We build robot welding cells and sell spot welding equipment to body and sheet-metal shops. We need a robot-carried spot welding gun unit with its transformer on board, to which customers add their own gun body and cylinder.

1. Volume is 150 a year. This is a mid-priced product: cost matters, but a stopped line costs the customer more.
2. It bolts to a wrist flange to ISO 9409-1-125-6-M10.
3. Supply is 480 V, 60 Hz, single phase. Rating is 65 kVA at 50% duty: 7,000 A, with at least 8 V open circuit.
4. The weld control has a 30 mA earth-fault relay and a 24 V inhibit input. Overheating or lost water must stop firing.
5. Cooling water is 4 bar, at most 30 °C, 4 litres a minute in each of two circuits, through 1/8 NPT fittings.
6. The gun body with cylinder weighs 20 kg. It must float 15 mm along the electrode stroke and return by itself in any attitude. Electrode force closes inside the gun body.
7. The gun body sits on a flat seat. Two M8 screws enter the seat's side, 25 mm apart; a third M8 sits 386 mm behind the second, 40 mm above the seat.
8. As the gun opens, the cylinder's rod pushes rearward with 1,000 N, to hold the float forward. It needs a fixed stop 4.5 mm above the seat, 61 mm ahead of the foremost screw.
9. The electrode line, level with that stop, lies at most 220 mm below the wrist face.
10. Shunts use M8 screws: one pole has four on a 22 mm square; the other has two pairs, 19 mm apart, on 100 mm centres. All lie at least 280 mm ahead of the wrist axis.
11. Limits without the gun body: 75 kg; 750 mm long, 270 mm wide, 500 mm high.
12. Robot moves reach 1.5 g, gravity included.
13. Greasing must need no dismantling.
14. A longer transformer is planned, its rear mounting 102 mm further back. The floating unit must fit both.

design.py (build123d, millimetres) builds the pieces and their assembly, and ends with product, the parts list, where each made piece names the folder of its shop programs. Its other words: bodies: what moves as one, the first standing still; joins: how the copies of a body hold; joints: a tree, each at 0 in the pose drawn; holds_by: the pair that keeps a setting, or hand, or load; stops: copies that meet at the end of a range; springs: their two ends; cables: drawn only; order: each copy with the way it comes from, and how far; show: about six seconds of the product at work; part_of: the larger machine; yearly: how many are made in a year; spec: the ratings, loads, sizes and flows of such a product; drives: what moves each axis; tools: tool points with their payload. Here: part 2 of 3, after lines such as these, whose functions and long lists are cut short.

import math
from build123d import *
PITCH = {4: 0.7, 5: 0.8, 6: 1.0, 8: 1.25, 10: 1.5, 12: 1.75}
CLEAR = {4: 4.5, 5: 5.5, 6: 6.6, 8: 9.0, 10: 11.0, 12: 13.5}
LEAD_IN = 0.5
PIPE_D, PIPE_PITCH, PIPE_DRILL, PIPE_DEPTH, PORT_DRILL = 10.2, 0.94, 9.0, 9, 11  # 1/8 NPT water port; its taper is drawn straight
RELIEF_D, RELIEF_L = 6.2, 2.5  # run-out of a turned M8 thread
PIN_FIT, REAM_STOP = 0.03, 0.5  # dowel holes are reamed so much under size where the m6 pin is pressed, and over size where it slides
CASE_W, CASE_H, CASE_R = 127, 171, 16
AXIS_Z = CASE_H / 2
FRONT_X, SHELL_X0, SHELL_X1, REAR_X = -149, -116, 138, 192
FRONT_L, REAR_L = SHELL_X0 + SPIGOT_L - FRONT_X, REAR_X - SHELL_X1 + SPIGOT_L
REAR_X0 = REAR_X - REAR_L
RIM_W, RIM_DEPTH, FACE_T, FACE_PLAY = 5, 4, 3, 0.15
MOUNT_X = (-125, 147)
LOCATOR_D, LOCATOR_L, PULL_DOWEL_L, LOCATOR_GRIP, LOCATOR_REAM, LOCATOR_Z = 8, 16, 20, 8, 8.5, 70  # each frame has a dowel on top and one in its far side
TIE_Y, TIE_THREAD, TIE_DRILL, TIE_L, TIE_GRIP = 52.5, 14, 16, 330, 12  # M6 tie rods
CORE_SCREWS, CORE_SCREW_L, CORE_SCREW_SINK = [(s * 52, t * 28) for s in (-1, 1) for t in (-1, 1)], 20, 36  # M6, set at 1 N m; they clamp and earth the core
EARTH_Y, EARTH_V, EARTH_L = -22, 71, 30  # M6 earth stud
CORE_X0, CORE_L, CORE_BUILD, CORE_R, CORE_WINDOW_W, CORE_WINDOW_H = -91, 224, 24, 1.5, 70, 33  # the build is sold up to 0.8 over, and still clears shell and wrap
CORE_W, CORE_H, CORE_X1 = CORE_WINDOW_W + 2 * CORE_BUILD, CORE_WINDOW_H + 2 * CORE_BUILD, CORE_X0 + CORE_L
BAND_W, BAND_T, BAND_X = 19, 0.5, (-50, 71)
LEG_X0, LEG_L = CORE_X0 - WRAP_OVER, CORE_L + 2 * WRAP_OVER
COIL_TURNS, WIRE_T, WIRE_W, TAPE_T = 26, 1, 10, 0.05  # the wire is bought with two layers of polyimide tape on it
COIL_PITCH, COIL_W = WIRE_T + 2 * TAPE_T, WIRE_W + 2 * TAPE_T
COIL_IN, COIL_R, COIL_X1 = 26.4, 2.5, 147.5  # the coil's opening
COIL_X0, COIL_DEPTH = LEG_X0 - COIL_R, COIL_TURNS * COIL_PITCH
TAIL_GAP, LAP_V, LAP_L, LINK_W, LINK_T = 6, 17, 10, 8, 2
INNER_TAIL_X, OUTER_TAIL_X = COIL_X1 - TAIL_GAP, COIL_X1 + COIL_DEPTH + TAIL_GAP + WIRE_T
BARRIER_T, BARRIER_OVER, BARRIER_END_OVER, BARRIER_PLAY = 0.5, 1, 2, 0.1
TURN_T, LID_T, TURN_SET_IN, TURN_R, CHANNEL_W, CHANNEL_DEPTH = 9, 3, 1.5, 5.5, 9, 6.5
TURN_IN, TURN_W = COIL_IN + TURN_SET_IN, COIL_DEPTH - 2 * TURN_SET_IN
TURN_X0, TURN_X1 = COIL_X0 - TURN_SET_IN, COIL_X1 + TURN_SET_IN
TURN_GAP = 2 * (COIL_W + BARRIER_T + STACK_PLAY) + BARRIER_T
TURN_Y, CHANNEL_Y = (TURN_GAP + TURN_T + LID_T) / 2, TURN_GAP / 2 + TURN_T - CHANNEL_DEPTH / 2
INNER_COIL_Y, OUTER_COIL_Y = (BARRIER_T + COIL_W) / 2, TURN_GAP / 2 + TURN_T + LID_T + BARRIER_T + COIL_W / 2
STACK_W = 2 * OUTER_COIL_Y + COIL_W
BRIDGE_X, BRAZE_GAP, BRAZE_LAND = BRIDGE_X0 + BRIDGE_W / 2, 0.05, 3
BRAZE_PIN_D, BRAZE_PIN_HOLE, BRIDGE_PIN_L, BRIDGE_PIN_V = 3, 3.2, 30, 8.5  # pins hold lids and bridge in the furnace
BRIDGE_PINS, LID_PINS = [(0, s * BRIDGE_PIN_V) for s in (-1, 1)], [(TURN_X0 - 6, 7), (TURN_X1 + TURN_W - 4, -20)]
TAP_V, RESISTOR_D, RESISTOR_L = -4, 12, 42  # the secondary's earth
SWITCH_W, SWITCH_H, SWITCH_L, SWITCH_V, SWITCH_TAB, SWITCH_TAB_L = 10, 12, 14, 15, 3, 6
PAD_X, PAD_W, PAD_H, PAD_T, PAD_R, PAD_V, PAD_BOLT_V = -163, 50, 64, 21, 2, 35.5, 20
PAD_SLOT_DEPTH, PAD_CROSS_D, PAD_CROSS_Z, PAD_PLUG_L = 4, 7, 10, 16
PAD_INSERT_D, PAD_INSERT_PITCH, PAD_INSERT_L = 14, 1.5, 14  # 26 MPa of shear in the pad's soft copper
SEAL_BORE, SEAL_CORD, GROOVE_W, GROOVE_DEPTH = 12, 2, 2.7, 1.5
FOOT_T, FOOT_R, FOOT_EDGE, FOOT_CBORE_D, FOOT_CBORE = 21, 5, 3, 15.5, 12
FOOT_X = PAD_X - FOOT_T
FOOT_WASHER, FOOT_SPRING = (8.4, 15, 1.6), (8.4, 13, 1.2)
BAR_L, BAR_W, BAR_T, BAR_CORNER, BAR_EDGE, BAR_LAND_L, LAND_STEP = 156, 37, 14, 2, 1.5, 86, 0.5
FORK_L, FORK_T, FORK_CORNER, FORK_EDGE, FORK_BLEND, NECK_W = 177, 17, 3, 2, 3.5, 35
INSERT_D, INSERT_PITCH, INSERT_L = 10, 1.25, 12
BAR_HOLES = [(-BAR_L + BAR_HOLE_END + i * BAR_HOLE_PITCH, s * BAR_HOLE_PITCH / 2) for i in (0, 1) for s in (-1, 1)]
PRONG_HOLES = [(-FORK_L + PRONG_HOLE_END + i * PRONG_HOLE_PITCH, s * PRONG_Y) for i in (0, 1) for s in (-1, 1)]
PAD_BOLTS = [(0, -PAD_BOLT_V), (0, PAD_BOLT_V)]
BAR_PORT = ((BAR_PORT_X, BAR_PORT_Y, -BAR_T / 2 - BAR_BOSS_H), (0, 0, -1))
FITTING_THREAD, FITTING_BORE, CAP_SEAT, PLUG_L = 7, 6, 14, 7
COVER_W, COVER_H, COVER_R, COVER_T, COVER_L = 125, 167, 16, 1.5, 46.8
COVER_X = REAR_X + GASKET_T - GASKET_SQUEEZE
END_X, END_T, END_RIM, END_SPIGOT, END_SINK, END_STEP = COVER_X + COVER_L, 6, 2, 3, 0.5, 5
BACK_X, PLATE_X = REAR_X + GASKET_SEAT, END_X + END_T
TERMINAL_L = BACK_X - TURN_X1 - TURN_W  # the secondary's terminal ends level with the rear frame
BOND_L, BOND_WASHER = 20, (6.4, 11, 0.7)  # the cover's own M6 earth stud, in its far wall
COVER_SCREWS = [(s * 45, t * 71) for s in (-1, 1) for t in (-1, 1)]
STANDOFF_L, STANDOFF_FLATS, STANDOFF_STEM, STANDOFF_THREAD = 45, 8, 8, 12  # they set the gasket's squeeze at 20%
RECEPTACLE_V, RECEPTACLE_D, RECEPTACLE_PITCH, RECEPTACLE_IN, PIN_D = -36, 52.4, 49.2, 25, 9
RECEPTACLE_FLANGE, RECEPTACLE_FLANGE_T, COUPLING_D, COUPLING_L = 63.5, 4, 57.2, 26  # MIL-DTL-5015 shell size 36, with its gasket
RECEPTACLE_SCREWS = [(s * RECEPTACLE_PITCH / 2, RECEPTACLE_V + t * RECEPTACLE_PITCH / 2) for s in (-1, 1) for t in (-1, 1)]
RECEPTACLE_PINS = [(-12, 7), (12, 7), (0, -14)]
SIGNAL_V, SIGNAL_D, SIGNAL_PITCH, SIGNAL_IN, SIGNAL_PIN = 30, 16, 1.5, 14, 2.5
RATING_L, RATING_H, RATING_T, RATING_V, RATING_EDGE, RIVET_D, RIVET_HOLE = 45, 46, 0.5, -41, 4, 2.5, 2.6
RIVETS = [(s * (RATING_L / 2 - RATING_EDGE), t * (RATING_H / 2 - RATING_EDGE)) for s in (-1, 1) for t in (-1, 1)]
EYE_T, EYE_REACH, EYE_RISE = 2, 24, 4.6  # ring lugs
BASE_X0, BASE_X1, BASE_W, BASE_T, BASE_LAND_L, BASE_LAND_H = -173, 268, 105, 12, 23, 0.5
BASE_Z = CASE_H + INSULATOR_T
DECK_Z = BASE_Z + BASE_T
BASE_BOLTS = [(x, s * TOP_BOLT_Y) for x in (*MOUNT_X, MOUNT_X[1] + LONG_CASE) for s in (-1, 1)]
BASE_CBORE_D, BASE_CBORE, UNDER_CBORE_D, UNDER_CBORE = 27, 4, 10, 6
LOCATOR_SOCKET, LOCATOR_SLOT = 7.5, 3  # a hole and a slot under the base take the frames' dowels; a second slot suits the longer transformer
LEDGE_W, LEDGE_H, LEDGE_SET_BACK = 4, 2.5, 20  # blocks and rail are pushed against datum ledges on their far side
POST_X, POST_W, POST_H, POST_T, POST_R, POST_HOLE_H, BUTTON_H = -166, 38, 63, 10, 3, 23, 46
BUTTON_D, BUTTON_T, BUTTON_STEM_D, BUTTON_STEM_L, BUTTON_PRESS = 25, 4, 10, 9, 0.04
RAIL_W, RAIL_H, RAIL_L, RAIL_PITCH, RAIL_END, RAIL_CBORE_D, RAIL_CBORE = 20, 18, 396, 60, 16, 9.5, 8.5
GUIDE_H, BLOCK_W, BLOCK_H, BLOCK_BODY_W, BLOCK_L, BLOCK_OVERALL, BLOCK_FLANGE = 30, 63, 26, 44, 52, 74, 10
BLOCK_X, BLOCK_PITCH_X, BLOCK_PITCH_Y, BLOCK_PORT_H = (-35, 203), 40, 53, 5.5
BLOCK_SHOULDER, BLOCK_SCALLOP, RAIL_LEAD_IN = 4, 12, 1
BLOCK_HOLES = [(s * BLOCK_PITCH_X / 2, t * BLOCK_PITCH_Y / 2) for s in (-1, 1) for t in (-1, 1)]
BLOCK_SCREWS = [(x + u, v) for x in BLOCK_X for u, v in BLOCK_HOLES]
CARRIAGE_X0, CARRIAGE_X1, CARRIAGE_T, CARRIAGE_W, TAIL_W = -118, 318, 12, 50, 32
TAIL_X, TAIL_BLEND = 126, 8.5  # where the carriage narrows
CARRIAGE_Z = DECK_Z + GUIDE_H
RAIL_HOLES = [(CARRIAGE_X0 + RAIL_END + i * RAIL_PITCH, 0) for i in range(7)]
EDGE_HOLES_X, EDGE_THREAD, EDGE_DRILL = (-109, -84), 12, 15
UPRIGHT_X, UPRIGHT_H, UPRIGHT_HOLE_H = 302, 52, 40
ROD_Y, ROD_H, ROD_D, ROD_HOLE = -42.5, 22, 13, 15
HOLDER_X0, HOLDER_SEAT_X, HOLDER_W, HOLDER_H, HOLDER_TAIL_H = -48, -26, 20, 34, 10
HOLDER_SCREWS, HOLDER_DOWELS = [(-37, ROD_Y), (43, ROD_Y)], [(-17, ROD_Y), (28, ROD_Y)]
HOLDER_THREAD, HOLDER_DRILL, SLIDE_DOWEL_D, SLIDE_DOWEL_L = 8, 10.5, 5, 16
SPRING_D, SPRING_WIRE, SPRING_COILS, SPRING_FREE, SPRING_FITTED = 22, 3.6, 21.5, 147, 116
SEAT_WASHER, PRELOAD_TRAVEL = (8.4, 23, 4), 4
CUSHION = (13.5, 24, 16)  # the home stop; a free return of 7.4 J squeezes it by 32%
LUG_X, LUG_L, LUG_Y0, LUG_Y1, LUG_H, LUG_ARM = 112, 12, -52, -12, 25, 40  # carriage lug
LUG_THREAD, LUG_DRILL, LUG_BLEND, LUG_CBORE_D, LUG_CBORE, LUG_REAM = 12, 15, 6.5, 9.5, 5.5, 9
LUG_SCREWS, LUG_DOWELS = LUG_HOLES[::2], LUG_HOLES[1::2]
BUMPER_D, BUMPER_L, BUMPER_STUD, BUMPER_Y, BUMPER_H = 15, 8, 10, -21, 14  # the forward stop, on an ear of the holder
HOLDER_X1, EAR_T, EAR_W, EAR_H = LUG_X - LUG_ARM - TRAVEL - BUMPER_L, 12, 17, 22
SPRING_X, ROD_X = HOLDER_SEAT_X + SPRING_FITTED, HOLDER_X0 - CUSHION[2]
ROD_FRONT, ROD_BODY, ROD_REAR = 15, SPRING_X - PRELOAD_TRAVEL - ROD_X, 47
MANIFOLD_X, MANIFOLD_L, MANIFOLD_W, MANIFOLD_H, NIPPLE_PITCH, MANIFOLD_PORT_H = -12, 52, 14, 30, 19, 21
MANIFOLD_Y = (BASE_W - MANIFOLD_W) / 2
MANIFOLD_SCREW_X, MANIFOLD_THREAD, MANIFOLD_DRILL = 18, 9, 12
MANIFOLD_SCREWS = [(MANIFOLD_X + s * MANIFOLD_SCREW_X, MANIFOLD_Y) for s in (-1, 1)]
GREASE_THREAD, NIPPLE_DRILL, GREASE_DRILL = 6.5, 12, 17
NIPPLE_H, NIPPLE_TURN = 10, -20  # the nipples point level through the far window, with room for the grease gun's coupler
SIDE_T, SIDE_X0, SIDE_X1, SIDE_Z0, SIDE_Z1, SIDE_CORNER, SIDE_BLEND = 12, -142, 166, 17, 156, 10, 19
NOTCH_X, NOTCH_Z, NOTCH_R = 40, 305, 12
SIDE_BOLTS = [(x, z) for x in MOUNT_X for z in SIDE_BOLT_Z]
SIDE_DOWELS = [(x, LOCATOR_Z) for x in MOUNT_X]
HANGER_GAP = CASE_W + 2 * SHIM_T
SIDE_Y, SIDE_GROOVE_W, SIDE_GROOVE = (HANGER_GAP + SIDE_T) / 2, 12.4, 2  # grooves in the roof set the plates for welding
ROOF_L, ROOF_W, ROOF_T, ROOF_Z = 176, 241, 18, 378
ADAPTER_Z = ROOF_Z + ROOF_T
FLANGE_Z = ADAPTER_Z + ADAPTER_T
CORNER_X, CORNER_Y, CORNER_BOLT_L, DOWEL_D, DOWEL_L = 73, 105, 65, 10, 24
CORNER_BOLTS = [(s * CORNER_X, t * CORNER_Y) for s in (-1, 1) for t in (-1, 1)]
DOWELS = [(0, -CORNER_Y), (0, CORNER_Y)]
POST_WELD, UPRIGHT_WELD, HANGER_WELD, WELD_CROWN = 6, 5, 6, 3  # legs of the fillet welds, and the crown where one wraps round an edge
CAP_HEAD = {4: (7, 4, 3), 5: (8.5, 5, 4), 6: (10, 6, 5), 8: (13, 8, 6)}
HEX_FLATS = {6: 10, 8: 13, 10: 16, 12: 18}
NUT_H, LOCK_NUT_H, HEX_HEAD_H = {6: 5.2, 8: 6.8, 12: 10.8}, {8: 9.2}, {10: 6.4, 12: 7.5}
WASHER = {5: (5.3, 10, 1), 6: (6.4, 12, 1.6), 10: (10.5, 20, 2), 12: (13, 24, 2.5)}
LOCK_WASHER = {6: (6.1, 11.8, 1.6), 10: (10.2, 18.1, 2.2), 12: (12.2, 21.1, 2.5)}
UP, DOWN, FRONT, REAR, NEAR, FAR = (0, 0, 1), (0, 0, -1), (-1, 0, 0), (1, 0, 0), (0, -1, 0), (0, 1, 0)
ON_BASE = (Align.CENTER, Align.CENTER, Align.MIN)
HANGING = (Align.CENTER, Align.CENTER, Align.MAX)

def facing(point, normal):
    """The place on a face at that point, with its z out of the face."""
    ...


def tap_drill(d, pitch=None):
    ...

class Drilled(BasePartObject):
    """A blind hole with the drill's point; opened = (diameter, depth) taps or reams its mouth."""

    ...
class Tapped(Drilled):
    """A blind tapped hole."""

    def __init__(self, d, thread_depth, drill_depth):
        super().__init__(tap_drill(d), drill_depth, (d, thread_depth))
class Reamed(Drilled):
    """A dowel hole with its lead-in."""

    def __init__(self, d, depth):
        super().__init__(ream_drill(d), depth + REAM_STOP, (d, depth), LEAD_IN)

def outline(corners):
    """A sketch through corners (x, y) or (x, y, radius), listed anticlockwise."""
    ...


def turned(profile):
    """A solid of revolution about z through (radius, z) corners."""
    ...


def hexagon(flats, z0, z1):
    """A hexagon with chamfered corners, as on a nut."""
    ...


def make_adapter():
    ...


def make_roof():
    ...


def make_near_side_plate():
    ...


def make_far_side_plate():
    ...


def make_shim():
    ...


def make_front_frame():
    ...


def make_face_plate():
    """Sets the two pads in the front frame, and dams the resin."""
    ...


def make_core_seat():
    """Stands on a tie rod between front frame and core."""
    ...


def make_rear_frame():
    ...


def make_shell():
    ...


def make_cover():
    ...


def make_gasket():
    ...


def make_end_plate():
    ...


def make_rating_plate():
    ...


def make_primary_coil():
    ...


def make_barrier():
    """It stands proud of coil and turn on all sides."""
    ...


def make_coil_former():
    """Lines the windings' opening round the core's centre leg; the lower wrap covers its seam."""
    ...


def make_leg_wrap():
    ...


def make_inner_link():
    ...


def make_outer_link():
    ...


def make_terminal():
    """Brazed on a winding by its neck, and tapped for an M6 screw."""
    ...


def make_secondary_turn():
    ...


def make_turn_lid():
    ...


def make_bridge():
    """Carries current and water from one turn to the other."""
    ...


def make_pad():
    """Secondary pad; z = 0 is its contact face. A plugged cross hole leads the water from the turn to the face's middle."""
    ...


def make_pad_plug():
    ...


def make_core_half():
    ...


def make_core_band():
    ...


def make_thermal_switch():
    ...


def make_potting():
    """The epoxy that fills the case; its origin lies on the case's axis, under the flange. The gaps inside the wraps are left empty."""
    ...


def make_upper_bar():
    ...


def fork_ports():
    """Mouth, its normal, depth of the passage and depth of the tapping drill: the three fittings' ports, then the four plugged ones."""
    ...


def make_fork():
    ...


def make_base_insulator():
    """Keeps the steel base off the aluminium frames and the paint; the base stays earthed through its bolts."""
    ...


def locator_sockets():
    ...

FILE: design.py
def make_slide_base():
    with BuildPart() as base:
        with Locations(((BASE_X0 + BASE_X1) / 2, 0)):
            Box(BASE_X1 - BASE_X0, BASE_W, BASE_T, align=ON_BASE)
        with Locations((BASE_X0 + BASE_LAND_L / 2, 0, BASE_T)):
            Box(BASE_LAND_L, BASE_W, BASE_LAND_H, align=ON_BASE)
        with Locations(*[(x, (BLOCK_W + LEDGE_W) / 2, BASE_T) for x in BLOCK_X]):
            Box(BLOCK_L, LEDGE_W, LEDGE_H, align=ON_BASE)
        extrude(locator_sockets(), LOCATOR_SOCKET, mode=Mode.SUBTRACT)
        with Locations(*[(x, y, BASE_T) for x, y in BASE_BOLTS]):
            CounterBoreHole(CLEAR[10] / 2, BASE_CBORE_D / 2, BASE_CBORE)
        with Locations(*BLOCK_SCREWS):
            Hole(5 / 2)
        with Locations(*[(x, y, BASE_T) for x, y in HOLDER_DOWELS]):
            Reamed(SLIDE_DOWEL_D - PIN_FIT, BASE_T + 1)
        with Locations(*[facing((x, y, 0), DOWN) for x, y in HOLDER_SCREWS + MANIFOLD_SCREWS]):
            CounterBoreHole(CLEAR[5] / 2, UNDER_CBORE_D / 2, UNDER_CBORE)
    return base.part


def stop_plate(width, height):
    return outline([(-width / 2, 0), (width / 2, 0), (width / 2, height, POST_R), (-width / 2, height, POST_R)])


def make_post():
    with BuildPart() as post:
        extrude(stop_plate(POST_W, POST_H), POST_T)
        with Locations((0, POST_HOLE_H)):
            Hole(10 / 2)
        with Locations(facing((0, BUTTON_H, 0), DOWN)):
            CounterSinkHole(BUTTON_STEM_D / 2, BUTTON_STEM_D / 2 + LEAD_IN, counter_sink_angle=90)
    return post.part


def make_upright():
    with BuildPart() as upright:
        extrude(stop_plate(TAIL_W, UPRIGHT_H), POST_T)
        chamfer(upright.edges().sort_by_distance((0, 0, 0))[0], UPRIGHT_WELD)  # the bevel for the front weld
        with Locations((0, UPRIGHT_HOLE_H)):
            Hole(8 / 2)
    return upright.part


def button_profile():
    stem, head = (BUTTON_STEM_D + BUTTON_PRESS) / 2, BUTTON_D / 2
    return [(0, -BUTTON_STEM_L), (stem - LEAD_IN, -BUTTON_STEM_L), (stem, LEAD_IN - BUTTON_STEM_L), (stem, 0), (head, 0),
            (head, BUTTON_T - LEAD_IN), (head - LEAD_IN, BUTTON_T), (0, BUTTON_T)]


def make_button():
    with BuildPart() as button:
        add(turned(button_profile()))
    return button.part


def make_carriage():
    half = [(CARRIAGE_X0, CARRIAGE_W / 2), (TAIL_X, CARRIAGE_W / 2), (TAIL_X, TAIL_W / 2, TAIL_BLEND), (CARRIAGE_X1, TAIL_W / 2)]
    with BuildPart() as carriage:
        extrude(outline([(x, -y, *r) for x, y, *r in half] + half[::-1]), CARRIAGE_T)
        with Locations((CARRIAGE_X0 + RAIL_L / 2, (RAIL_W + LEDGE_W) / 2)):
            Box(RAIL_L - 2 * LEDGE_SET_BACK, LEDGE_W, LEDGE_H, align=HANGING)
        with Locations(*RAIL_HOLES):
            Hole(5 / 2)
        with Locations(*[(x, y, CARRIAGE_T) for x, y in LUG_DOWELS]):
            Reamed(SLIDE_DOWEL_D + PIN_FIT, CARRIAGE_T + 1)
        with Locations(*[(x, y, CARRIAGE_T) for x, y in LUG_SCREWS]):
            CounterBoreHole(CLEAR[5] / 2, LUG_CBORE_D / 2, LUG_CBORE)
        with Locations(*[facing((x, -CARRIAGE_W / 2, CARRIAGE_T / 2), NEAR) for x in EDGE_HOLES_X]):
            Tapped(8, EDGE_THREAD, EDGE_DRILL)
    return carriage.part


def holder_outline():
    side, ear = HOLDER_W / 2, BUMPER_Y - ROD_Y + EAR_W / 2
    return outline([(HOLDER_X0, -side), (HOLDER_X1, -side), (HOLDER_X1, ear), (HOLDER_X1 - EAR_T, ear), (HOLDER_X1 - EAR_T, side, LUG_BLEND), (HOLDER_X0, side)])


def make_spring_holder():
    """A seat for spring and cushion, a low tail under the spring, and an ear for the forward stop."""
    with BuildPart() as holder:
        extrude(holder_outline(), HOLDER_TAIL_H)
        with Locations(((HOLDER_X0 + HOLDER_SEAT_X) / 2, 0)):
            Box(HOLDER_SEAT_X - HOLDER_X0, HOLDER_W, HOLDER_H, align=ON_BASE)
        with Locations((HOLDER_X1 - EAR_T / 2, BUMPER_Y - ROD_Y)):
            Box(EAR_T, EAR_W, EAR_H, align=ON_BASE)
        with Locations(facing((HOLDER_X0, 0, ROD_H), FRONT)):
            CounterSinkHole(ROD_HOLE / 2, ROD_HOLE / 2 + LEAD_IN, HOLDER_SEAT_X - HOLDER_X0, 90)
        with Locations(facing((HOLDER_X1, BUMPER_Y - ROD_Y, BUMPER_H), REAR)):
            Hole(4 / 2, EAR_T)
        with Locations(facing((HOLDER_SCREWS[0][0], 0, 0), DOWN)):
            Tapped(5, HOLDER_THREAD, HOLDER_DRILL)
        with Locations((HOLDER_SCREWS[1][0], 0)):
            Hole(5 / 2)
        with Locations(*[facing((x, 0, 0), DOWN) for x, _ in HOLDER_DOWELS]):
            Reamed(SLIDE_DOWEL_D + PIN_FIT, HOLDER_TAIL_H + 1)
    return holder.part


def make_carriage_lug():
    """Hangs under the carriage and takes the spring rod; its arm spreads screws and dowels against the rod's offset."""
    edge = -CARRIAGE_W / 2
    with BuildPart() as lug:
        extrude(outline([(0, LUG_Y0), (LUG_L, LUG_Y0), (LUG_L, LUG_Y1), (-LUG_ARM, LUG_Y1), (-LUG_ARM, edge), (0, edge, LUG_BLEND)]), LUG_H, dir=DOWN)
        with Locations(facing((0, ROD_Y, ROD_H - GUIDE_H), FRONT)):
            Hole(8 / 2)
        with Locations(*[(x - LUG_X, y) for x, y in LUG_SCREWS]):
            Tapped(5, LUG_THREAD, LUG_DRILL)
        with Locations(*[(x - LUG_X, y) for x, y in LUG_DOWELS]):
            Reamed(SLIDE_DOWEL_D - PIN_FIT, LUG_REAM)
    return lug.part


def rod_profile():
    relief, body, rear = RELIEF_D / 2, ROD_D / 2, ROD_BODY + ROD_REAR
    return [(0, -ROD_FRONT), (3, -ROD_FRONT), (4, 1 - ROD_FRONT), (4, -RELIEF_L), (relief, -RELIEF_L), (relief, 0), (body - LEAD_IN, 0), (body, LEAD_IN),
            (body, ROD_BODY - LEAD_IN), (body - LEAD_IN, ROD_BODY), (relief, ROD_BODY), (relief, ROD_BODY + RELIEF_L), (4, ROD_BODY + RELIEF_L), (4, rear - 1), (3, rear), (0, rear)]


def make_spring_rod():
    """M8 at both ends; z = 0 is its front shoulder."""
    with BuildPart() as rod:
        add(turned(rod_profile()))
    return rod.part


def make_spring():
    with BuildPart() as spring:
        Cylinder(SPRING_D / 2, SPRING_FITTED, align=ON_BASE)
        Hole(SPRING_D / 2 - SPRING_WIRE)
    return spring.part


def make_grease_manifold():
    """Each nipple feeds the port at its own end."""
    with BuildPart() as manifold:
        Box(MANIFOLD_L, MANIFOLD_W, MANIFOLD_H, align=ON_BASE)
        for s in (-1, 1):
            with Locations((s * NIPPLE_PITCH / 2, 0, MANIFOLD_H)):
                Tapped(6, GREASE_THREAD, NIPPLE_DRILL)
            with Locations(facing((s * MANIFOLD_L / 2, 0, MANIFOLD_PORT_H), (s, 0, 0))):
                Tapped(6, GREASE_THREAD, GREASE_DRILL)
            with Locations(facing((s * MANIFOLD_SCREW_X, 0, 0), DOWN)):
                Tapped(5, MANIFOLD_THREAD, MANIFOLD_DRILL)
    return manifold.part


# ================================================================ weld metal
def fillet_bead(leg, start, end):
    """A slightly crowned fillet along x, in the corner between y = 0 and z = 0."""
    with BuildPart(mode=Mode.PRIVATE) as bead:
        with BuildSketch(Plane.YZ.offset(start)):
            with BuildLine():
                Polyline((0, leg), (0, 0), (leg, 0))
                SagittaArc((0, leg), (leg, 0), leg / 10)
            make_face()
        extrude(amount=end - start, dir=REAR)
    return bead.part


def make_post_weld():
    """A fillet all round the post."""
    with BuildPart() as bead:
        with BuildSketch():
            RectangleRounded(POST_T + 2 * POST_WELD, POST_W + 2 * POST_WELD, POST_WELD)
        with BuildSketch(Plane.XY.offset(POST_WELD)):
            RectangleRounded(POST_T + 2, POST_W + 2, 1)
        loft()
        Box(POST_T, POST_W, POST_WELD, align=ON_BASE, mode=Mode.SUBTRACT)
    return bead.part


def make_bevel_weld():
    """Fills the bevel under the upright's front face and is ground flush with it, so that the gun body sits down."""
    with BuildPart() as bead:
        with BuildSketch(Plane.YZ):
            add(outline([(0, 0), (UPRIGHT_WELD, 0), (0, UPRIGHT_WELD)]))
        extrude(amount=TAIL_W / 2, both=True)
    return bead.part


def make_upright_weld():
    with BuildPart() as bead:
        add(fillet_bead(UPRIGHT_WELD, -TAIL_W / 2, TAIL_W / 2))
    return bead.part


def make_hanger_weld():
    """Fillets on both sides of a side plate, wrapped round its front edge; z = 0 is the roof's underside."""
    front = -ROOF_L / 2
    with BuildPart() as bead:
        with Locations(Location((0, -SIDE_T / 2, 0), (180, 0, 0))):
            add(fillet_bead(HANGER_WELD, front, NOTCH_X))
        mirror(about=Plane.XZ)
        with BuildSketch(Plane.YZ.offset(front)):
            SlotOverall(SIDE_T + 2 * HANGER_WELD - 1, 2 * HANGER_WELD - 1)
        extrude(amount=-WELD_CROWN)
        fillet(bead.edges().group_by(Axis.X)[0], WELD_CROWN - 0.2)
    return bead.part


# ================================================================ bought parts
def rail_section(play=0.0):
    """The rail hangs from y = 0."""
    w, waist = RAIL_W / 2 + play, RAIL_W / 2 - 3 + play
    half = [(w, 0), (w, -4), (waist, -7), (waist, -10), (w, -13), (w, 2 - RAIL_H - play), (w - 2, -RAIL_H - play)]
    return outline([(-u, v) for u, v in half] + half[::-1])


def make_rail():
    with BuildPart() as rail:
        with BuildSketch(Plane.YZ.offset(CARRIAGE_X0)):
            add(rail_section())
        extrude(amount=RAIL_L)
        chamfer(rail.edges().group_by(Axis.X)[0] + rail.edges().group_by(Axis.X)[-1], RAIL_LEAD_IN)
        with Locations(*[facing((x, y, -RAIL_H), DOWN) for x, y in RAIL_HOLES]):
            CounterBoreHole(3, RAIL_CBORE_D / 2, RAIL_CBORE)
    return rail.part


def make_guide_block():
    flange, body = BLOCK_W / 2, BLOCK_BODY_W / 2
    half = [(flange, 0), (flange, BLOCK_FLANGE - 1), (flange - 1, BLOCK_FLANGE), (body + BLOCK_SHOULDER, BLOCK_FLANGE + 1),
            (body, BLOCK_FLANGE + 2 * BLOCK_SHOULDER), (body - 1, BLOCK_H - 2), (body - 3, BLOCK_H)]
    with BuildPart() as block:
        with BuildSketch(Plane.YZ):
            add(outline(half + [(-u, v) for u, v in half[::-1]]))
        extrude(amount=BLOCK_L / 2, both=True)
        with Locations(*[(u, v + math.copysign(1, v), BLOCK_FLANGE) for u, v in BLOCK_HOLES]):
            Cylinder(BLOCK_SCALLOP / 2 + 0.5, BLOCK_H, align=ON_BASE, mode=Mode.SUBTRACT)
        with BuildSketch(Plane.YZ.offset(BLOCK_L / 2), Plane.YZ.offset(-BLOCK_OVERALL / 2)):  # end caps with their wipers
            with Locations((0, BLOCK_H / 2 + 0.25)):
                RectangleRounded(BLOCK_BODY_W, BLOCK_H - 0.5, 4)
        extrude(amount=(BLOCK_OVERALL - BLOCK_L) / 2)
        with BuildSketch(Plane.YZ):
            with Locations((0, GUIDE_H)):
                add(rail_section(0.04))
        extrude(amount=BLOCK_OVERALL, both=True, mode=Mode.SUBTRACT)
        with Locations(*BLOCK_HOLES):
            Hole(3)
        with Locations(facing((-BLOCK_OVERALL / 2, 0, BLOCK_PORT_H), FRONT)):
            Hole(3, GREASE_THREAD)
    return block.part


def make_grease_nipple():
    """DIN 71412 C, bent 90 degrees toward +y."""
    with BuildPart() as nipple:
        add(turned([(0, -5), (3, -5), (3, 0), (4, 0), (4, NIPPLE_H), (0, NIPPLE_H)]))
        add(hexagon(9, 0, 4.5))
        with Locations((0, 0, NIPPLE_H)):
            Sphere(4.6)
        with Locations(Location((0, 0, NIPPLE_H), (-90, 0, 0))):
            add(turned([(0, 0), (3.5, 0), (3.5, 6.5), (2.2, 8), (2.2, 9), (3.25, 10.5), (3.25, 11.5), (1.8, 13.5), (0, 13.5)]))
    return nipple.part


def make_tube_fitting():
    with BuildPart() as fitting:
        add(turned([(0, -5), (3, -5), (3, 0), (3.8, 0), (3.8, 14), (0, 14)]))
        add([hexagon(9, 0, 4), hexagon(9, 7, 13)])
        Hole(1.25)
    return fitting.part


def make_tube_elbow():
    """Its outlet points along +x."""
    with BuildPart() as elbow:
        add(turned([(0, -5), (3, -5), (3, 0), (0, 0)]))
        Box(9, 9, 10, align=ON_BASE)
        with Locations(facing((0, 0, 5), REAR)):
            Cylinder(4, 14, align=ON_BASE)
    return elbow.part


def make_water_fitting():
    with BuildPart() as fitting:
        add(turned([(0, -FITTING_THREAD), (PIPE_D / 2 - 0.6, -FITTING_THREAD), (PIPE_D / 2, 0.6 - FITTING_THREAD), (PIPE_D / 2, 2), (5.5, 2), (5.5, 12),
                    (7, 13), (7, 22), (5.5, 22), (3.5, 26), (0, 26)]))
        add(hexagon(14, 2, 10))
        Hole(FITTING_BORE / 2)
    return fitting.part


def make_dust_cap():
    with BuildPart() as cap:
        add(turned([(6.98, 0), (9.5, 0), (9.5, 1.2), (8.5, 1.2), (7.6, 13), (6.6, 14), (0, 14), (0, 12.5), (6, 12.5), (6.98, 10)]))
    return cap.part


def make_pipe_plug():
    with BuildPart() as plug:
        add(turned([(0, -PLUG_L), (PIPE_D / 2 - 0.6, -PLUG_L), (PIPE_D / 2, 0.6 - PLUG_L), (PIPE_D / 2, 0), (0, 0)]))
        with BuildSketch():
            RegularPolygon(5 / 2, 6, major_radius=False)
        extrude(amount=-4, mode=Mode.SUBTRACT)
    return plug.part


def make_thread_insert(d, length):
    with BuildPart() as insert:
        Cylinder(d / 2, length, align=HANGING)
        Hole(8 / 2)
    return insert.part


def make_o_ring():
    with BuildPart() as ring:
        Torus((SEAL_BORE + SEAL_CORD) / 2, SEAL_CORD / 2)
    return ring.part


def make_receptacle():
    bore = COUPLING_D / 2 - 3
    with BuildPart() as shell:
        with BuildSketch():
            RectangleRounded(RECEPTACLE_FLANGE, RECEPTACLE_FLANGE, 5)
            with GridLocations(RECEPTACLE_PITCH, RECEPTACLE_PITCH, 2, 2):
                Circle(CLEAR[4] / 2, mode=Mode.SUBTRACT)
        extrude(amount=RECEPTACLE_FLANGE_T)
        add(turned([(0, -12), (RECEPTACLE_D / 2, -12), (RECEPTACLE_D / 2, 1), (COUPLING_D / 2, 1), (COUPLING_D / 2, COUPLING_L), (bore, COUPLING_L), (bore, 6), (0, 6)]))
        with Locations(*[(u, v, -RECEPTACLE_IN) for u, v in RECEPTACLE_PINS]):
            Cylinder(PIN_D / 2, RECEPTACLE_IN + COUPLING_L - 3, align=ON_BASE)
        with Locations((0, bore, 6)):  # polarizing key
            Box(4, 4, COUPLING_L - 6, align=ON_BASE)
    return shell.part


def make_standoff():
    with BuildPart() as standoff:
        add([hexagon(STANDOFF_FLATS, 0, STANDOFF_L), shank(5, STANDOFF_STEM)])
        with Locations((0, 0, STANDOFF_L)):
            Hole(5 / 2, STANDOFF_THREAD)
    return standoff.part


def make_bumper():
    with BuildPart() as bumper:
        Cylinder(BUMPER_D / 2, BUMPER_L, align=ON_BASE)
        fillet(bumper.edges().sort_by(Axis.Z)[-1], 1)
        add(shank(4, BUMPER_STUD))
    return bumper.part


def make_earthing_resistor():
    """Its two eyes lie on the secondary's terminal and on the rear frame."""
    middle = (TAP_V - EARTH_V) / 2
    with BuildPart() as resistor:
        with BuildSketch():
            for eye, end in ((TAP_V, 1), (-EARTH_V, -1)):
                SlotCenterPoint((0, eye - end * RESISTOR_D / 2), (0, eye), RESISTOR_D)
            with Locations((0, TAP_V), (0, -EARTH_V)):
                Circle(CLEAR[6] / 2, mode=Mode.SUBTRACT)
        extrude(amount=EYE_T)
        with Locations((0, middle, RESISTOR_D / 2 + 1)):
            Cylinder(RESISTOR_D / 2, RESISTOR_L, rotation=(90, 0, 0))
    return resistor.part


def make_signal_socket():
    with BuildPart() as shell:
        add(turned([(0, -10), (SIGNAL_D / 2, -10), (SIGNAL_D / 2, 0), (6, 0), (6, 15), (4.2, 15), (4.2, 6), (0, 6)]))
        add(hexagon(19, 0, 4))
        with Locations((-SIGNAL_PIN, 0, -SIGNAL_IN), (SIGNAL_PIN, 0, -SIGNAL_IN)):
            Cylinder(0.8, SIGNAL_IN + 12, align=ON_BASE)
    return shell.part


def make_ring_lug(d):
    """Its barrel points along -y."""
    with BuildPart() as lug:
        with BuildSketch():
            Circle(d / 2 + 3)
            with Locations((0, -EYE_REACH / 4)):
                Rectangle(8, EYE_REACH / 2 + 2)
            Circle(d / 2 + 0.2, mode=Mode.SUBTRACT)
        extrude(amount=EYE_T)
        with Locations(facing((0, -EYE_REACH, EYE_RISE), FAR)):
            Cylinder(4.5, EYE_REACH / 2, align=ON_BASE)
    return lug.part


def shank(d, length):
    tip = [(d / 2 - 0.5, 0), (d / 2, 0.5)] if d < 12 else [(d / 6, 0.2), (d / 3, 1), (d / 2, 2.6)]  # the corner bolts have rounded ends
    return turned([(0, -length), *[(r, z - length) for r, z in tip], (d / 2, 0), (0, 0)])


def make_cap_screw(d, length):
    head, height, key = CAP_HEAD[d]
    with BuildPart() as screw:
        Cylinder(head / 2, height, align=ON_BASE)
        chamfer(screw.edges().sort_by(Axis.Z)[-1], 0.09 * d)
        with BuildSketch(Plane.XY.offset(height)):
            RegularPolygon(key / 2, 6, major_radius=False)
        extrude(amount=-0.55 * height, mode=Mode.SUBTRACT)
        add(shank(d, length))
    return screw.part

def make_hex_bolt(d, length):
    with BuildPart() as bolt:
        add([hexagon(HEX_FLATS[d], 0, HEX_HEAD_H[d]), shank(d, length)])
    return bolt.part


def make_stud(d, length):
    with BuildPart() as stud:
        Cylinder(d / 2, length, align=HANGING)
    return stud.part


def make_set_screw(d, length):
    with BuildPart() as screw:
        add(shank(d, length))
        with BuildSketch():
            RegularPolygon(d / 4, 6, major_radius=False)
        extrude(amount=-0.6 * d, mode=Mode.SUBTRACT)
    return screw.part


def make_nut(d):
    with BuildPart() as nut:
        add(hexagon(HEX_FLATS[d], 0, NUT_H[d]))
        Hole(d / 2)
    return nut.part


def make_lock_nut(d):
    collar = HEX_FLATS[d] / 2 - 0.4
    with BuildPart() as nut:
        add([hexagon(HEX_FLATS[d], 0, NUT_H[d]), turned([(0, NUT_H[d]), (collar, NUT_H[d]), (collar, LOCK_NUT_H[d] - 1), (collar - 1, LOCK_NUT_H[d]), (0, LOCK_NUT_H[d])])])
        Hole(d / 2)
    return nut.part


def make_ring(bore, outside, thickness):
    with BuildPart() as ring:
        Cylinder(outside / 2, thickness, align=ON_BASE)
        Hole(bore / 2)
    return ring.part


def make_lock_washer(d):
    bore, outside, thickness = LOCK_WASHER[d]
    with BuildPart() as washer:
        Cylinder(outside / 2, thickness, align=ON_BASE)
        Hole(bore / 2)
        with Locations(Rot(0, 0, 235) * Pos(outside / 2, 0)):
            Box(outside, 0.8, thickness, align=ON_BASE, mode=Mode.SUBTRACT)
    return washer.part


def make_dowel(d, length):
    with BuildPart() as dowel:
        Cylinder(d / 2, length, align=ON_BASE)
        chamfer(dowel.edges().filter_by(GeomType.CIRCLE), min(LEAD_IN, d / 10))
    return dowel.part


def make_pull_dowel(relieved=False):
    """Tapped for a puller. The relieved one bears only above and below, so that the frames' distance may vary."""
    with BuildPart() as dowel:
        add(make_dowel(LOCATOR_D, PULL_DOWEL_L))
        with Locations((0, 0, PULL_DOWEL_L)):
            Drilled(tap_drill(4), 8)
        if relieved:
            with Locations(*[(s * LOCATOR_D * 7 / 8, 0, LOCATOR_GRIP) for s in (-1, 1)]):
                Box(LOCATOR_D, LOCATOR_D, PULL_DOWEL_L, align=ON_BASE, mode=Mode.SUBTRACT)
    return dowel.part


def make_rivet():
    r, grip = RIVET_D / 2, RATING_T + COVER_T
    head = [(1.7 * r, 0), (1.5 * r, 0.6 * r), (0.8 * r, r), (0, 1.1 * r)]
    with BuildPart() as rivet:
        add(turned([(u, -grip - v) for u, v in head[::-1]] + [(r, -grip), (r, 0)] + head))
    return rivet.part


# ================================================================ places
def across(x, y=0.0, z=AXIS_Z):
    """For a piece whose z runs along the case and whose y points up."""
    return Plane(origin=(x, y, z), x_dir=FAR, z_dir=REAR).location


def lengthwise(y, x=0.0, z=AXIS_Z):
    """For a flat piece that stands along the case, its thickness toward the near side."""
    return Plane(origin=(x, y, z), x_dir=REAR, z_dir=NEAR).location


def and_opposite(*places):
    """These places, then the same turned half round the case's axis."""
    return [*places, *[Location((0, 0, CASE_H), (180, 0, 0)) * place for place in places]]


def on_rod(x, normal=REAR):
    return facing((x, ROD_Y, DECK_Z + ROD_H), normal)


COILS_Y = (-OUTER_COIL_Y, -INNER_COIL_Y, INNER_COIL_Y, OUTER_COIL_Y)
COIL_PLACES = [lengthwise(y) * Rot(180 * (n % 2), 0, 0) for n, y in enumerate(COILS_Y)]  # neighbouring coils are wound against each other, so that their turns add
BARRIER_PLACES = [lengthwise(y + s * (COIL_W + BARRIER_T) / 2) for y, s in zip(COILS_Y[:2] + COILS_Y[1:], (1, -1, 1, 1, -1))]
FORMER_PLACE, WRAP_PLACES = lengthwise(STACK_W / 2, LEG_X0 + LEG_L / 2), and_opposite(across(LEG_X0))
TURN_PLACES = and_opposite(lengthwise(-TURN_GAP / 2))
BRIDGE_PLACE = lengthwise(TURN_GAP / 2, BRIDGE_X)
PAD_PLACES = and_opposite(across(PAD_X, 0, AXIS_Z + PAD_V))
INNER_LINK_PLACES = [across(INNER_TAIL_X - LINK_T, s * (INNER_COIL_Y + OUTER_COIL_Y) / 2) for s in (-1, 1)]
OUTER_LINK_PLACE = across(OUTER_TAIL_X)
TERMINAL_PLACES = [*and_opposite(across(OUTER_TAIL_X, -OUTER_COIL_Y, AXIS_Z - LAP_V)), across(TURN_X1 + TURN_W, TURN_Y, AXIS_Z + TAP_V)]
SWITCH_PLACES = [*and_opposite(across(COIL_X1 + COIL_DEPTH - 2 * TAPE_T, -OUTER_COIL_Y, AXIS_Z + SWITCH_V)), across(TURN_X1 + TURN_W, -TURN_Y)]  # two coils, one turn
CORE_PLACES = and_opposite(*[across(CORE_X0, 0, AXIS_Z + s * CORE_H / 2) for s in (-1, 1)])
BAND_PLACES = [across(x) for x in BAND_X]
CORE_SEAT_PLACES = [across(FRONT_X + FRONT_L, s * TIE_Y) for s in (-1, 1)]
CORE_SCREW_PLACES = [across(CORE_X1 + CORE_SCREW_L, u, AXIS_Z + v) for u, v in CORE_SCREWS]
TIE_PLACES = [across(FRONT_X + FRONT_L - TIE_GRIP + TIE_L, s * TIE_Y) for s in (-1, 1)]
PRIMARY_LUG_PLACES = [across(OUTER_TAIL_X + TERMINAL_L, s * OUTER_COIL_Y, AXIS_Z + s * LAP_V) * Rot(0, 0, 180) for s in (-1, 1)]
BOND_PLACE = lengthwise(COVER_W / 2 - COVER_T, COVER_X + COVER_L / 2)
EARTH_LUG_PLACES = [across(BACK_X + NUT_H[6], EARTH_Y, AXIS_Z + EARTH_V) * Rot(0, 0, -30), BOND_PLACE * Pos(0, 0, BOND_WASHER[2] + NUT_H[6])]
CONTACT_PLACES = [place * Pos(0, 0, EYE_T) for place in (*PRIMARY_LUG_PLACES, *[across(BACK_X, TURN_Y, AXIS_Z + v) for v in (TAP_V, -EARTH_V)])]
FOOT_SCREW_PLACES = [facing((FOOT_X + FOOT_CBORE, u, AXIS_Z + s * PAD_V + v), FRONT) for s in (-1, 1) for u, v in PAD_BOLTS]
UPPER_Z, FORK_Z = AXIS_Z + PAD_V, AXIS_Z - PAD_V
RATING_PLACE = lengthwise(-COVER_W / 2, COVER_X + COVER_L / 2, AXIS_Z + RATING_V)
FORK_MOUTHS = [Pos(FOOT_X, 0, FORK_Z) * facing(mouth, normal) for mouth, normal, _, _ in fork_ports()]
FITTING_PLACES = [FORK_MOUTHS[0], Pos(FOOT_X, 0, UPPER_Z) * facing(*BAR_PORT), *FORK_MOUTHS[1:3]]
CORNER_SEAT_PLACES = [facing((x, y, ROOF_Z), DOWN) for x, y in CORNER_BOLTS]
SIDE_BOLT_PLACES = [facing((x, s * (SIDE_Y + SIDE_T / 2), z), (0, s, 0)) for s in (-1, 1) for x, z in SIDE_BOLTS]
SIDE_DOWEL_PLACES = [Plane((x, CASE_W / 2 - LOCATOR_GRIP, z), REAR, FAR).location for x, z in SIDE_DOWELS]
BASE_BOLT_PLACES = [Pos(x, y, DECK_Z - BASE_CBORE) for x, y in BASE_BOLTS[:4]]

if __name__ == "__main__":
    corner_bolt, corner_washer, corner_nut, dowel = make_hex_bolt(12, CORNER_BOLT_L), make_lock_washer(12), make_nut(12), make_dowel(DOWEL_D, DOWEL_L)
    roof_washer = make_ring(*WASHER[12])
    side_bolt, side_washer, base_bolt, base_washer = make_hex_bolt(10, 30), make_lock_washer(10), make_hex_bolt(10, 25), make_ring(*WASHER[10])
    coil, barrier, wrap, inner_link, terminal = make_primary_coil(), make_barrier(), make_leg_wrap(), make_inner_link(), make_terminal()
    turn, lid, pad, pad_plug, switch = make_secondary_turn(), make_turn_lid(), make_pad(), make_pad_plug(), make_thermal_switch()
    core, band, core_seat, core_screw, tie_rod = make_core_half(), make_core_band(), make_core_seat(), make_set_screw(6, CORE_SCREW_L), make_stud(6, TIE_L)
    bridge_pin, lid_pin = make_dowel(BRAZE_PIN_D, BRIDGE_PIN_L), make_dowel(BRAZE_PIN_D, TURN_T + LID_T)
    base_dowel, slide_dowel, shim = make_dowel(LOCATOR_D, LOCATOR_L), make_dowel(SLIDE_DOWEL_D, SLIDE_DOWEL_L), make_shim()
    washer5, washer6, lock_washer6, nut6, standoff = make_ring(*WASHER[5]), make_ring(*WASHER[6]), make_lock_washer(6), make_nut(6), make_standoff()
    foot_washer, foot_spring, seat_washer, lock_nut = make_ring(*FOOT_WASHER), make_ring(*FOOT_SPRING), make_ring(*SEAT_WASHER), make_lock_nut(8)
    screw4x12, screw5x12, screw5x16, screw5x20 = make_cap_screw(4, 12), make_cap_screw(5, 12), make_cap_screw(5, 16), make_cap_screw(5, 20)
    screw6x16, foot_screw, rivet, ring_lug, o_ring = make_cap_screw(6, 16), make_cap_screw(8, 25), make_rivet(), make_ring_lug(6), make_o_ring()
    fitting, cap, plug = make_water_fitting(), make_dust_cap(), make_pipe_plug()
    insert, pad_insert = make_thread_insert(INSERT_D, INSERT_L), make_thread_insert(PAD_INSERT_D, PAD_INSERT_L)
    block, nipple, tube_fitting, elbow = make_guide_block(), make_grease_nipple(), make_tube_fitting(), make_tube_elbow()
    hanger_weld = make_hanger_weld()
    assembly = Compound(children=[
        across(FRONT_X) * make_front_frame(),  # Front frame-1
        across(FRONT_X + RIM_DEPTH - FACE_T) * make_face_plate(),  # Face plate-1
        across(SHELL_X0) * make_shell(),  # Shell-1
        across(REAR_X0) * make_rear_frame(),  # Rear frame-1
        *[place * tie_rod for place in TIE_PLACES],  # Tie rod
        *[across(BACK_X, s * TIE_Y) * washer6 for s in (-1, 1)],  # Tie washer
        *[across(BACK_X + WASHER[6][2], s * TIE_Y) * nut6 for s in (-1, 1)],  # Tie nut
        *[place * core for place in CORE_PLACES],  # Core half
        *[place * band for place in BAND_PLACES],  # Core band
        *[place * core_seat for place in CORE_SEAT_PLACES],  # Core seat
        *[place * core_screw for place in CORE_SCREW_PLACES],  # Core screw
        *[place * coil for place in COIL_PLACES],  # Primary coil
        *[place * barrier for place in BARRIER_PLACES],  # Barrier
        FORMER_PLACE * make_coil_former(),  # Coil former-1
        *[place * wrap for place in WRAP_PLACES],  # Leg wrap
        *[place * inner_link for place in INNER_LINK_PLACES],  # Inner link
        OUTER_LINK_PLACE * make_outer_link(),  # Outer link-1
        *[place * terminal for place in TERMINAL_PLACES],  # Terminal
        *[place * turn for place in TURN_PLACES],  # Secondary turn
        *[place * Pos(0, 0, TURN_T) * lid for place in TURN_PLACES],  # Turn lid
        *[place * Pos(u, v) * lid_pin for place in TURN_PLACES for u, v in LID_PINS],  # Lid pin
        BRIDGE_PLACE * make_bridge(),  # Bridge-1
        *[BRIDGE_PLACE * Pos(u, v, (TURN_GAP - BRIDGE_PIN_L) / 2) * bridge_pin for u, v in BRIDGE_PINS],  # Bridge pin
        *[place * pad for place in PAD_PLACES],  # Secondary pad
        *[place * facing((PAD_W / 2, 0, PAD_CROSS_Z), (1, 0, 0)) * pad_plug for place in PAD_PLACES],  # Pad plug
        *[place * facing((u, v, LEAD_IN), DOWN) * pad_insert for place in PAD_PLACES for u, v in PAD_BOLTS],  # Pad insert
        *[place * switch for place in SWITCH_PLACES[:2]],  # Thermal switch
        SWITCH_PLACES[2] * switch,  # Secondary switch-1
        Location((0, 0, AXIS_Z)) * make_potting(),  # Potting-1
        *[place * ring_lug for place in PRIMARY_LUG_PLACES],  # Primary lug
        across(BACK_X, TURN_Y) * make_earthing_resistor(),  # Earthing resistor-1
        *[place * washer6 for place in CONTACT_PLACES],  # Terminal washer
        *[place * Pos(0, 0, WASHER[6][2]) * lock_washer6 for place in CONTACT_PLACES],  # Terminal lock washer
        *[place * Pos(0, 0, WASHER[6][2] + LOCK_WASHER[6][2]) * screw6x16 for place in CONTACT_PLACES],  # Terminal screw
        across(BACK_X - TIE_GRIP + EARTH_L, EARTH_Y, AXIS_Z + EARTH_V) * make_stud(6, EARTH_L),  # Earth stud-1
        BOND_PLACE * facing((0, 0, -COVER_T), DOWN) * make_cap_screw(6, BOND_L),  # Bond screw-1
        BOND_PLACE * make_ring(*BOND_WASHER),  # Bond washer-1
        *[place * ring_lug for place in EARTH_LUG_PLACES],  # Earth lug
        *[place * Pos(0, 0, EYE_T) * lock_washer6 for place in EARTH_LUG_PLACES],  # Earth washer
        *[place * Pos(0, 0, z) * nut6 for place in EARTH_LUG_PLACES for z in (-NUT_H[6], EYE_T + LOCK_WASHER[6][2])],  # Earth nut
        *[across(BACK_X, u, AXIS_Z + v) * standoff for u, v in COVER_SCREWS],  # Cover standoff
        across(REAR_X) * make_gasket(),  # Gasket-1
        across(COVER_X) * make_cover(),  # Cover-1
        RATING_PLACE * make_rating_plate(),  # Rating plate-1
        *[RATING_PLACE * Pos(u, v, RATING_T) * rivet for u, v in RIVETS],  # Rivet
        across(END_X) * make_end_plate(),  # End plate-1
        *[across(PLATE_X, u, AXIS_Z + v) * washer5 for u, v in COVER_SCREWS],  # Cover washer
        *[across(PLATE_X + WASHER[5][2], u, AXIS_Z + v) * screw5x20 for u, v in COVER_SCREWS],  # Cover screw
        across(PLATE_X, 0, AXIS_Z + RECEPTACLE_V) * make_receptacle(),  # Primary receptacle-1
        *[across(PLATE_X + RECEPTACLE_FLANGE_T, u, AXIS_Z + v) * screw4x12 for u, v in RECEPTACLE_SCREWS],  # Receptacle screw
        across(PLATE_X, 0, AXIS_Z + SIGNAL_V) * make_signal_socket(),  # Signal socket-1
        *[place * Pos(0, 0, GROOVE_DEPTH / 2) * o_ring for place in PAD_PLACES],  # Pad seal
        Location((FOOT_X, 0, UPPER_Z)) * make_upper_bar(),  # Upper bar-1
        Location((FOOT_X, 0, FORK_Z)) * make_fork(),  # Fork-1
        *[place * foot_washer for place in FOOT_SCREW_PLACES],  # Foot washer
        *[place * Pos(0, 0, FOOT_WASHER[2]) * foot_spring for place in FOOT_SCREW_PLACES],  # Conical washer
        *[place * Pos(0, 0, FOOT_WASHER[2] + FOOT_SPRING[2]) * foot_screw for place in FOOT_SCREW_PLACES],  # Foot screw
        *[Pos(FOOT_X + x, y, UPPER_Z + BAR_T / 2 - LAND_STEP - LEAD_IN) * insert for x, y in BAR_HOLES],  # Bar insert
        *[Pos(FOOT_X + x, y, FORK_Z + FORK_T / 2 - LAND_STEP - LEAD_IN) * insert for x, y in PRONG_HOLES],  # Prong insert
        *[place * fitting for place in FITTING_PLACES],  # Water fitting
        *[place * Pos(0, 0, CAP_SEAT) * cap for place in FITTING_PLACES],  # Dust cap
        *[place * plug for place in FORK_MOUTHS[3:]],  # Pipe plug
        *[Pos(x, 0, CASE_H - LOCATOR_GRIP) * base_dowel for x in MOUNT_X],  # Base dowel
        Location((0, 0, CASE_H)) * make_base_insulator(),  # Base insulator-1
        Location((0, 0, BASE_Z)) * make_slide_base(),  # Slide base-1
        *[place * base_washer for place in BASE_BOLT_PLACES],  # Base washer
        *[place * Pos(0, 0, WASHER[10][2]) * base_bolt for place in BASE_BOLT_PLACES],  # Base bolt
        across(POST_X, 0, DECK_Z + BASE_LAND_H) * make_post(),  # Post-1
        Location((POST_X + POST_T / 2, 0, DECK_Z + BASE_LAND_H)) * make_post_weld(),  # Post weld-1
        facing((POST_X, 0, DECK_Z + BASE_LAND_H + BUTTON_H), FRONT) * make_button(),  # Button-1
        *[Pos(x, 0, DECK_Z) * block for x in BLOCK_X],  # Guide block
        *[Pos(x, y, DECK_Z + BLOCK_FLANGE) * screw5x20 for x, y in BLOCK_SCREWS],  # Block screw
        Location((0, 0, CARRIAGE_Z)) * make_rail(),  # Rail-1
        *[facing((x, y, CARRIAGE_Z - RAIL_H + RAIL_CBORE), DOWN) * screw5x16 for x, y in RAIL_HOLES],  # Rail screw
        Location((0, 0, CARRIAGE_Z)) * make_carriage(),  # Carriage-1
        across(UPRIGHT_X, 0, CARRIAGE_Z + CARRIAGE_T) * make_upright(),  # Upright-1
        Location((UPRIGHT_X + POST_T, 0, CARRIAGE_Z + CARRIAGE_T), (0, 0, -90)) * make_upright_weld(),  # Upright weld-1
        across(UPRIGHT_X, 0, CARRIAGE_Z + CARRIAGE_T) * make_bevel_weld(),  # Bevel weld-1
        Location((LUG_X, 0, CARRIAGE_Z)) * make_carriage_lug(),  # Carriage lug-1
        *[Pos(x, y, CARRIAGE_Z + CARRIAGE_T - LUG_CBORE) * screw5x16 for x, y in LUG_SCREWS],  # Lug screw
        *[Pos(x, y, CARRIAGE_Z - SLIDE_DOWEL_L / 2) * slide_dowel for x, y in LUG_DOWELS],  # Lug dowel
        Location((0, ROD_Y, DECK_Z)) * make_spring_holder(),  # Spring holder-1
        *[Pos(x, y, DECK_Z - SLIDE_DOWEL_L / 2) * slide_dowel for x, y in HOLDER_DOWELS],  # Holder dowel
        facing((HOLDER_X1, BUMPER_Y, DECK_Z + BUMPER_H), REAR) * make_bumper(),  # Bumper-1
        *[facing((x, y, BASE_Z + UNDER_CBORE), DOWN) * screw5x12 for x, y in HOLDER_SCREWS + MANIFOLD_SCREWS],  # Under screw
        on_rod(ROD_X) * make_spring_rod(),  # Spring rod-1
        on_rod(HOLDER_SEAT_X) * make_spring(),  # Spring-1
        on_rod(SPRING_X) * seat_washer,  # Spring washer-1
        on_rod(SPRING_X + SEAT_WASHER[2]) * lock_nut,  # Preload nut-1
        on_rod(LUG_X + LUG_L) * make_nut(8),  # Rod nut-1
        on_rod(ROD_X) * make_ring(*CUSHION),  # Cushion-1
        on_rod(ROD_X, FRONT) * seat_washer,  # Stop washer-1
        on_rod(ROD_X - SEAT_WASHER[2], FRONT) * lock_nut,  # Stop nut-1
        Location((MANIFOLD_X, MANIFOLD_Y, DECK_Z)) * make_grease_manifold(),  # Grease manifold-1
        *[Pos(MANIFOLD_X + s * NIPPLE_PITCH / 2, MANIFOLD_Y, DECK_Z + MANIFOLD_H) * Rot(0, 0, NIPPLE_TURN) * nipple for s in (-1, 1)],  # Grease nipple
        *[facing((MANIFOLD_X + s * MANIFOLD_L / 2, MANIFOLD_Y, DECK_Z + MANIFOLD_PORT_H), (s, 0, 0)) * tube_fitting for s in (-1, 1)],  # Tube fitting
        *[Plane((x - BLOCK_OVERALL / 2, 0, DECK_Z + BLOCK_PORT_H), FAR, FRONT).location * elbow for x in BLOCK_X],  # Tube elbow
        lengthwise(-HANGER_GAP / 2, z=0) * make_near_side_plate(),  # Near side plate-1
        lengthwise(HANGER_GAP / 2 + SIDE_T, z=0) * make_far_side_plate(),  # Far side plate-1
        *[lengthwise(y, x, 0) * shim for x in MOUNT_X for y in (-CASE_W / 2, HANGER_GAP / 2)],  # Shim
        SIDE_DOWEL_PLACES[0] * make_pull_dowel(),  # Pull dowel-1
        SIDE_DOWEL_PLACES[1] * make_pull_dowel(relieved=True),  # Relieved dowel-1
        *[place * side_washer for place in SIDE_BOLT_PLACES],  # Side washer
        *[place * Pos(0, 0, LOCK_WASHER[10][2]) * side_bolt for place in SIDE_BOLT_PLACES],  # Side bolt
        Location((0, 0, ROOF_Z)) * make_roof(),  # Roof-1
        *[Pos(0, s * SIDE_Y, ROOF_Z) * hanger_weld for s in (-1, 1)],  # Hanger weld
        *[Pos(x, y, ADAPTER_Z - DOWEL_L / 2) * dowel for x, y in DOWELS],  # Dowel
        Location((0, 0, ADAPTER_Z)) * make_adapter(),  # Adapter-1
        *[place * roof_washer for place in CORNER_SEAT_PLACES],  # Roof washer
        *[place * Pos(0, 0, WASHER[12][2]) * corner_bolt for place in CORNER_SEAT_PLACES],  # Corner bolt
        *[Pos(x, y, FLANGE_Z) * corner_washer for x, y in CORNER_BOLTS],  # Corner washer
        *[Pos(x, y, FLANGE_Z + LOCK_WASHER[12][2]) * corner_nut for x, y in CORNER_BOLTS],  # Corner nut
    ])


# ================================================================ product
def made(name, material, finish, **more):
    return {name: {"folder": name.lower().replace(" ", "_"), "material": material, "finish": finish, **more}}


def bought(name, sold_as, finish, **more):
    return {name: {"bought": sold_as, "finish": finish, **more}}


def thread(male, d, pitch, start, end):
    return {"male": male, "d": d, "pitch": pitch, "from": list(start), "to": list(end)}


def stem(d, pitch, length):
    """A male thread that points down from the piece's origin."""
    return [thread(True, d, pitch, (0, 0, 0), (0, 0, -length))]


def copies(name, *numbers):
    return [f"{name}-{n}" for n in numbers]


def every(name, count):
    return copies(name, *range(1, count + 1))


def put(names, way=None, travel=40, **more):
    names = [names] if isinstance(names, str) else names
    return {"put": names, **({"from": list(way), "travel": travel} if way else {}), **more}


def group(name, *steps):
    return {"group": name, "steps": list(steps)}


def cable(d, finish, *points):
    return {"d": d, "finish": finish, "through": [["frame", list(point), list(way)] for point, way in points]}


ALUMINIUM, STEEL, LAMINATE = "aluminium 6061-T6", "mild steel S235", "phenolic laminate"
CONDUCTOR_COPPER = "copper"  # the grade is chromium copper C18200, RWMA class 2, quenched and aged
BRIGHT, BLACK, COPPER, AS_FORGED, FILM, BROWN = "zinc steel", "blackened steel", "copper", "#a8704e copper", "#e6dcc0 plastic", "#5a4322 plastic"
GUIDE = "linear guide, profile rail size 20 with two flanged blocks"
INSERT = dict(sold_as="thread insert M8 with locking adhesive, outside M10x1.25 x 12", finish=BLACK, material="stainless steel 304", grams=3, threads=stem(INSERT_D, INSERT_PITCH, INSERT_L))
HEAVY_WASHER = dict(sold_as="hardened washer DIN 6340 for M8, 8.4 x 23 x 4", finish=BLACK, material="steel C45", grams=11)
ROD_ENDS = [thread(True, 8, PITCH[8], (0, 0, -ROD_FRONT), (0, 0, -RELIEF_L)), thread(True, 8, PITCH[8], (0, 0, ROD_BODY + RELIEF_L), (0, 0, ROD_BODY + ROD_REAR))]

PIECES = (
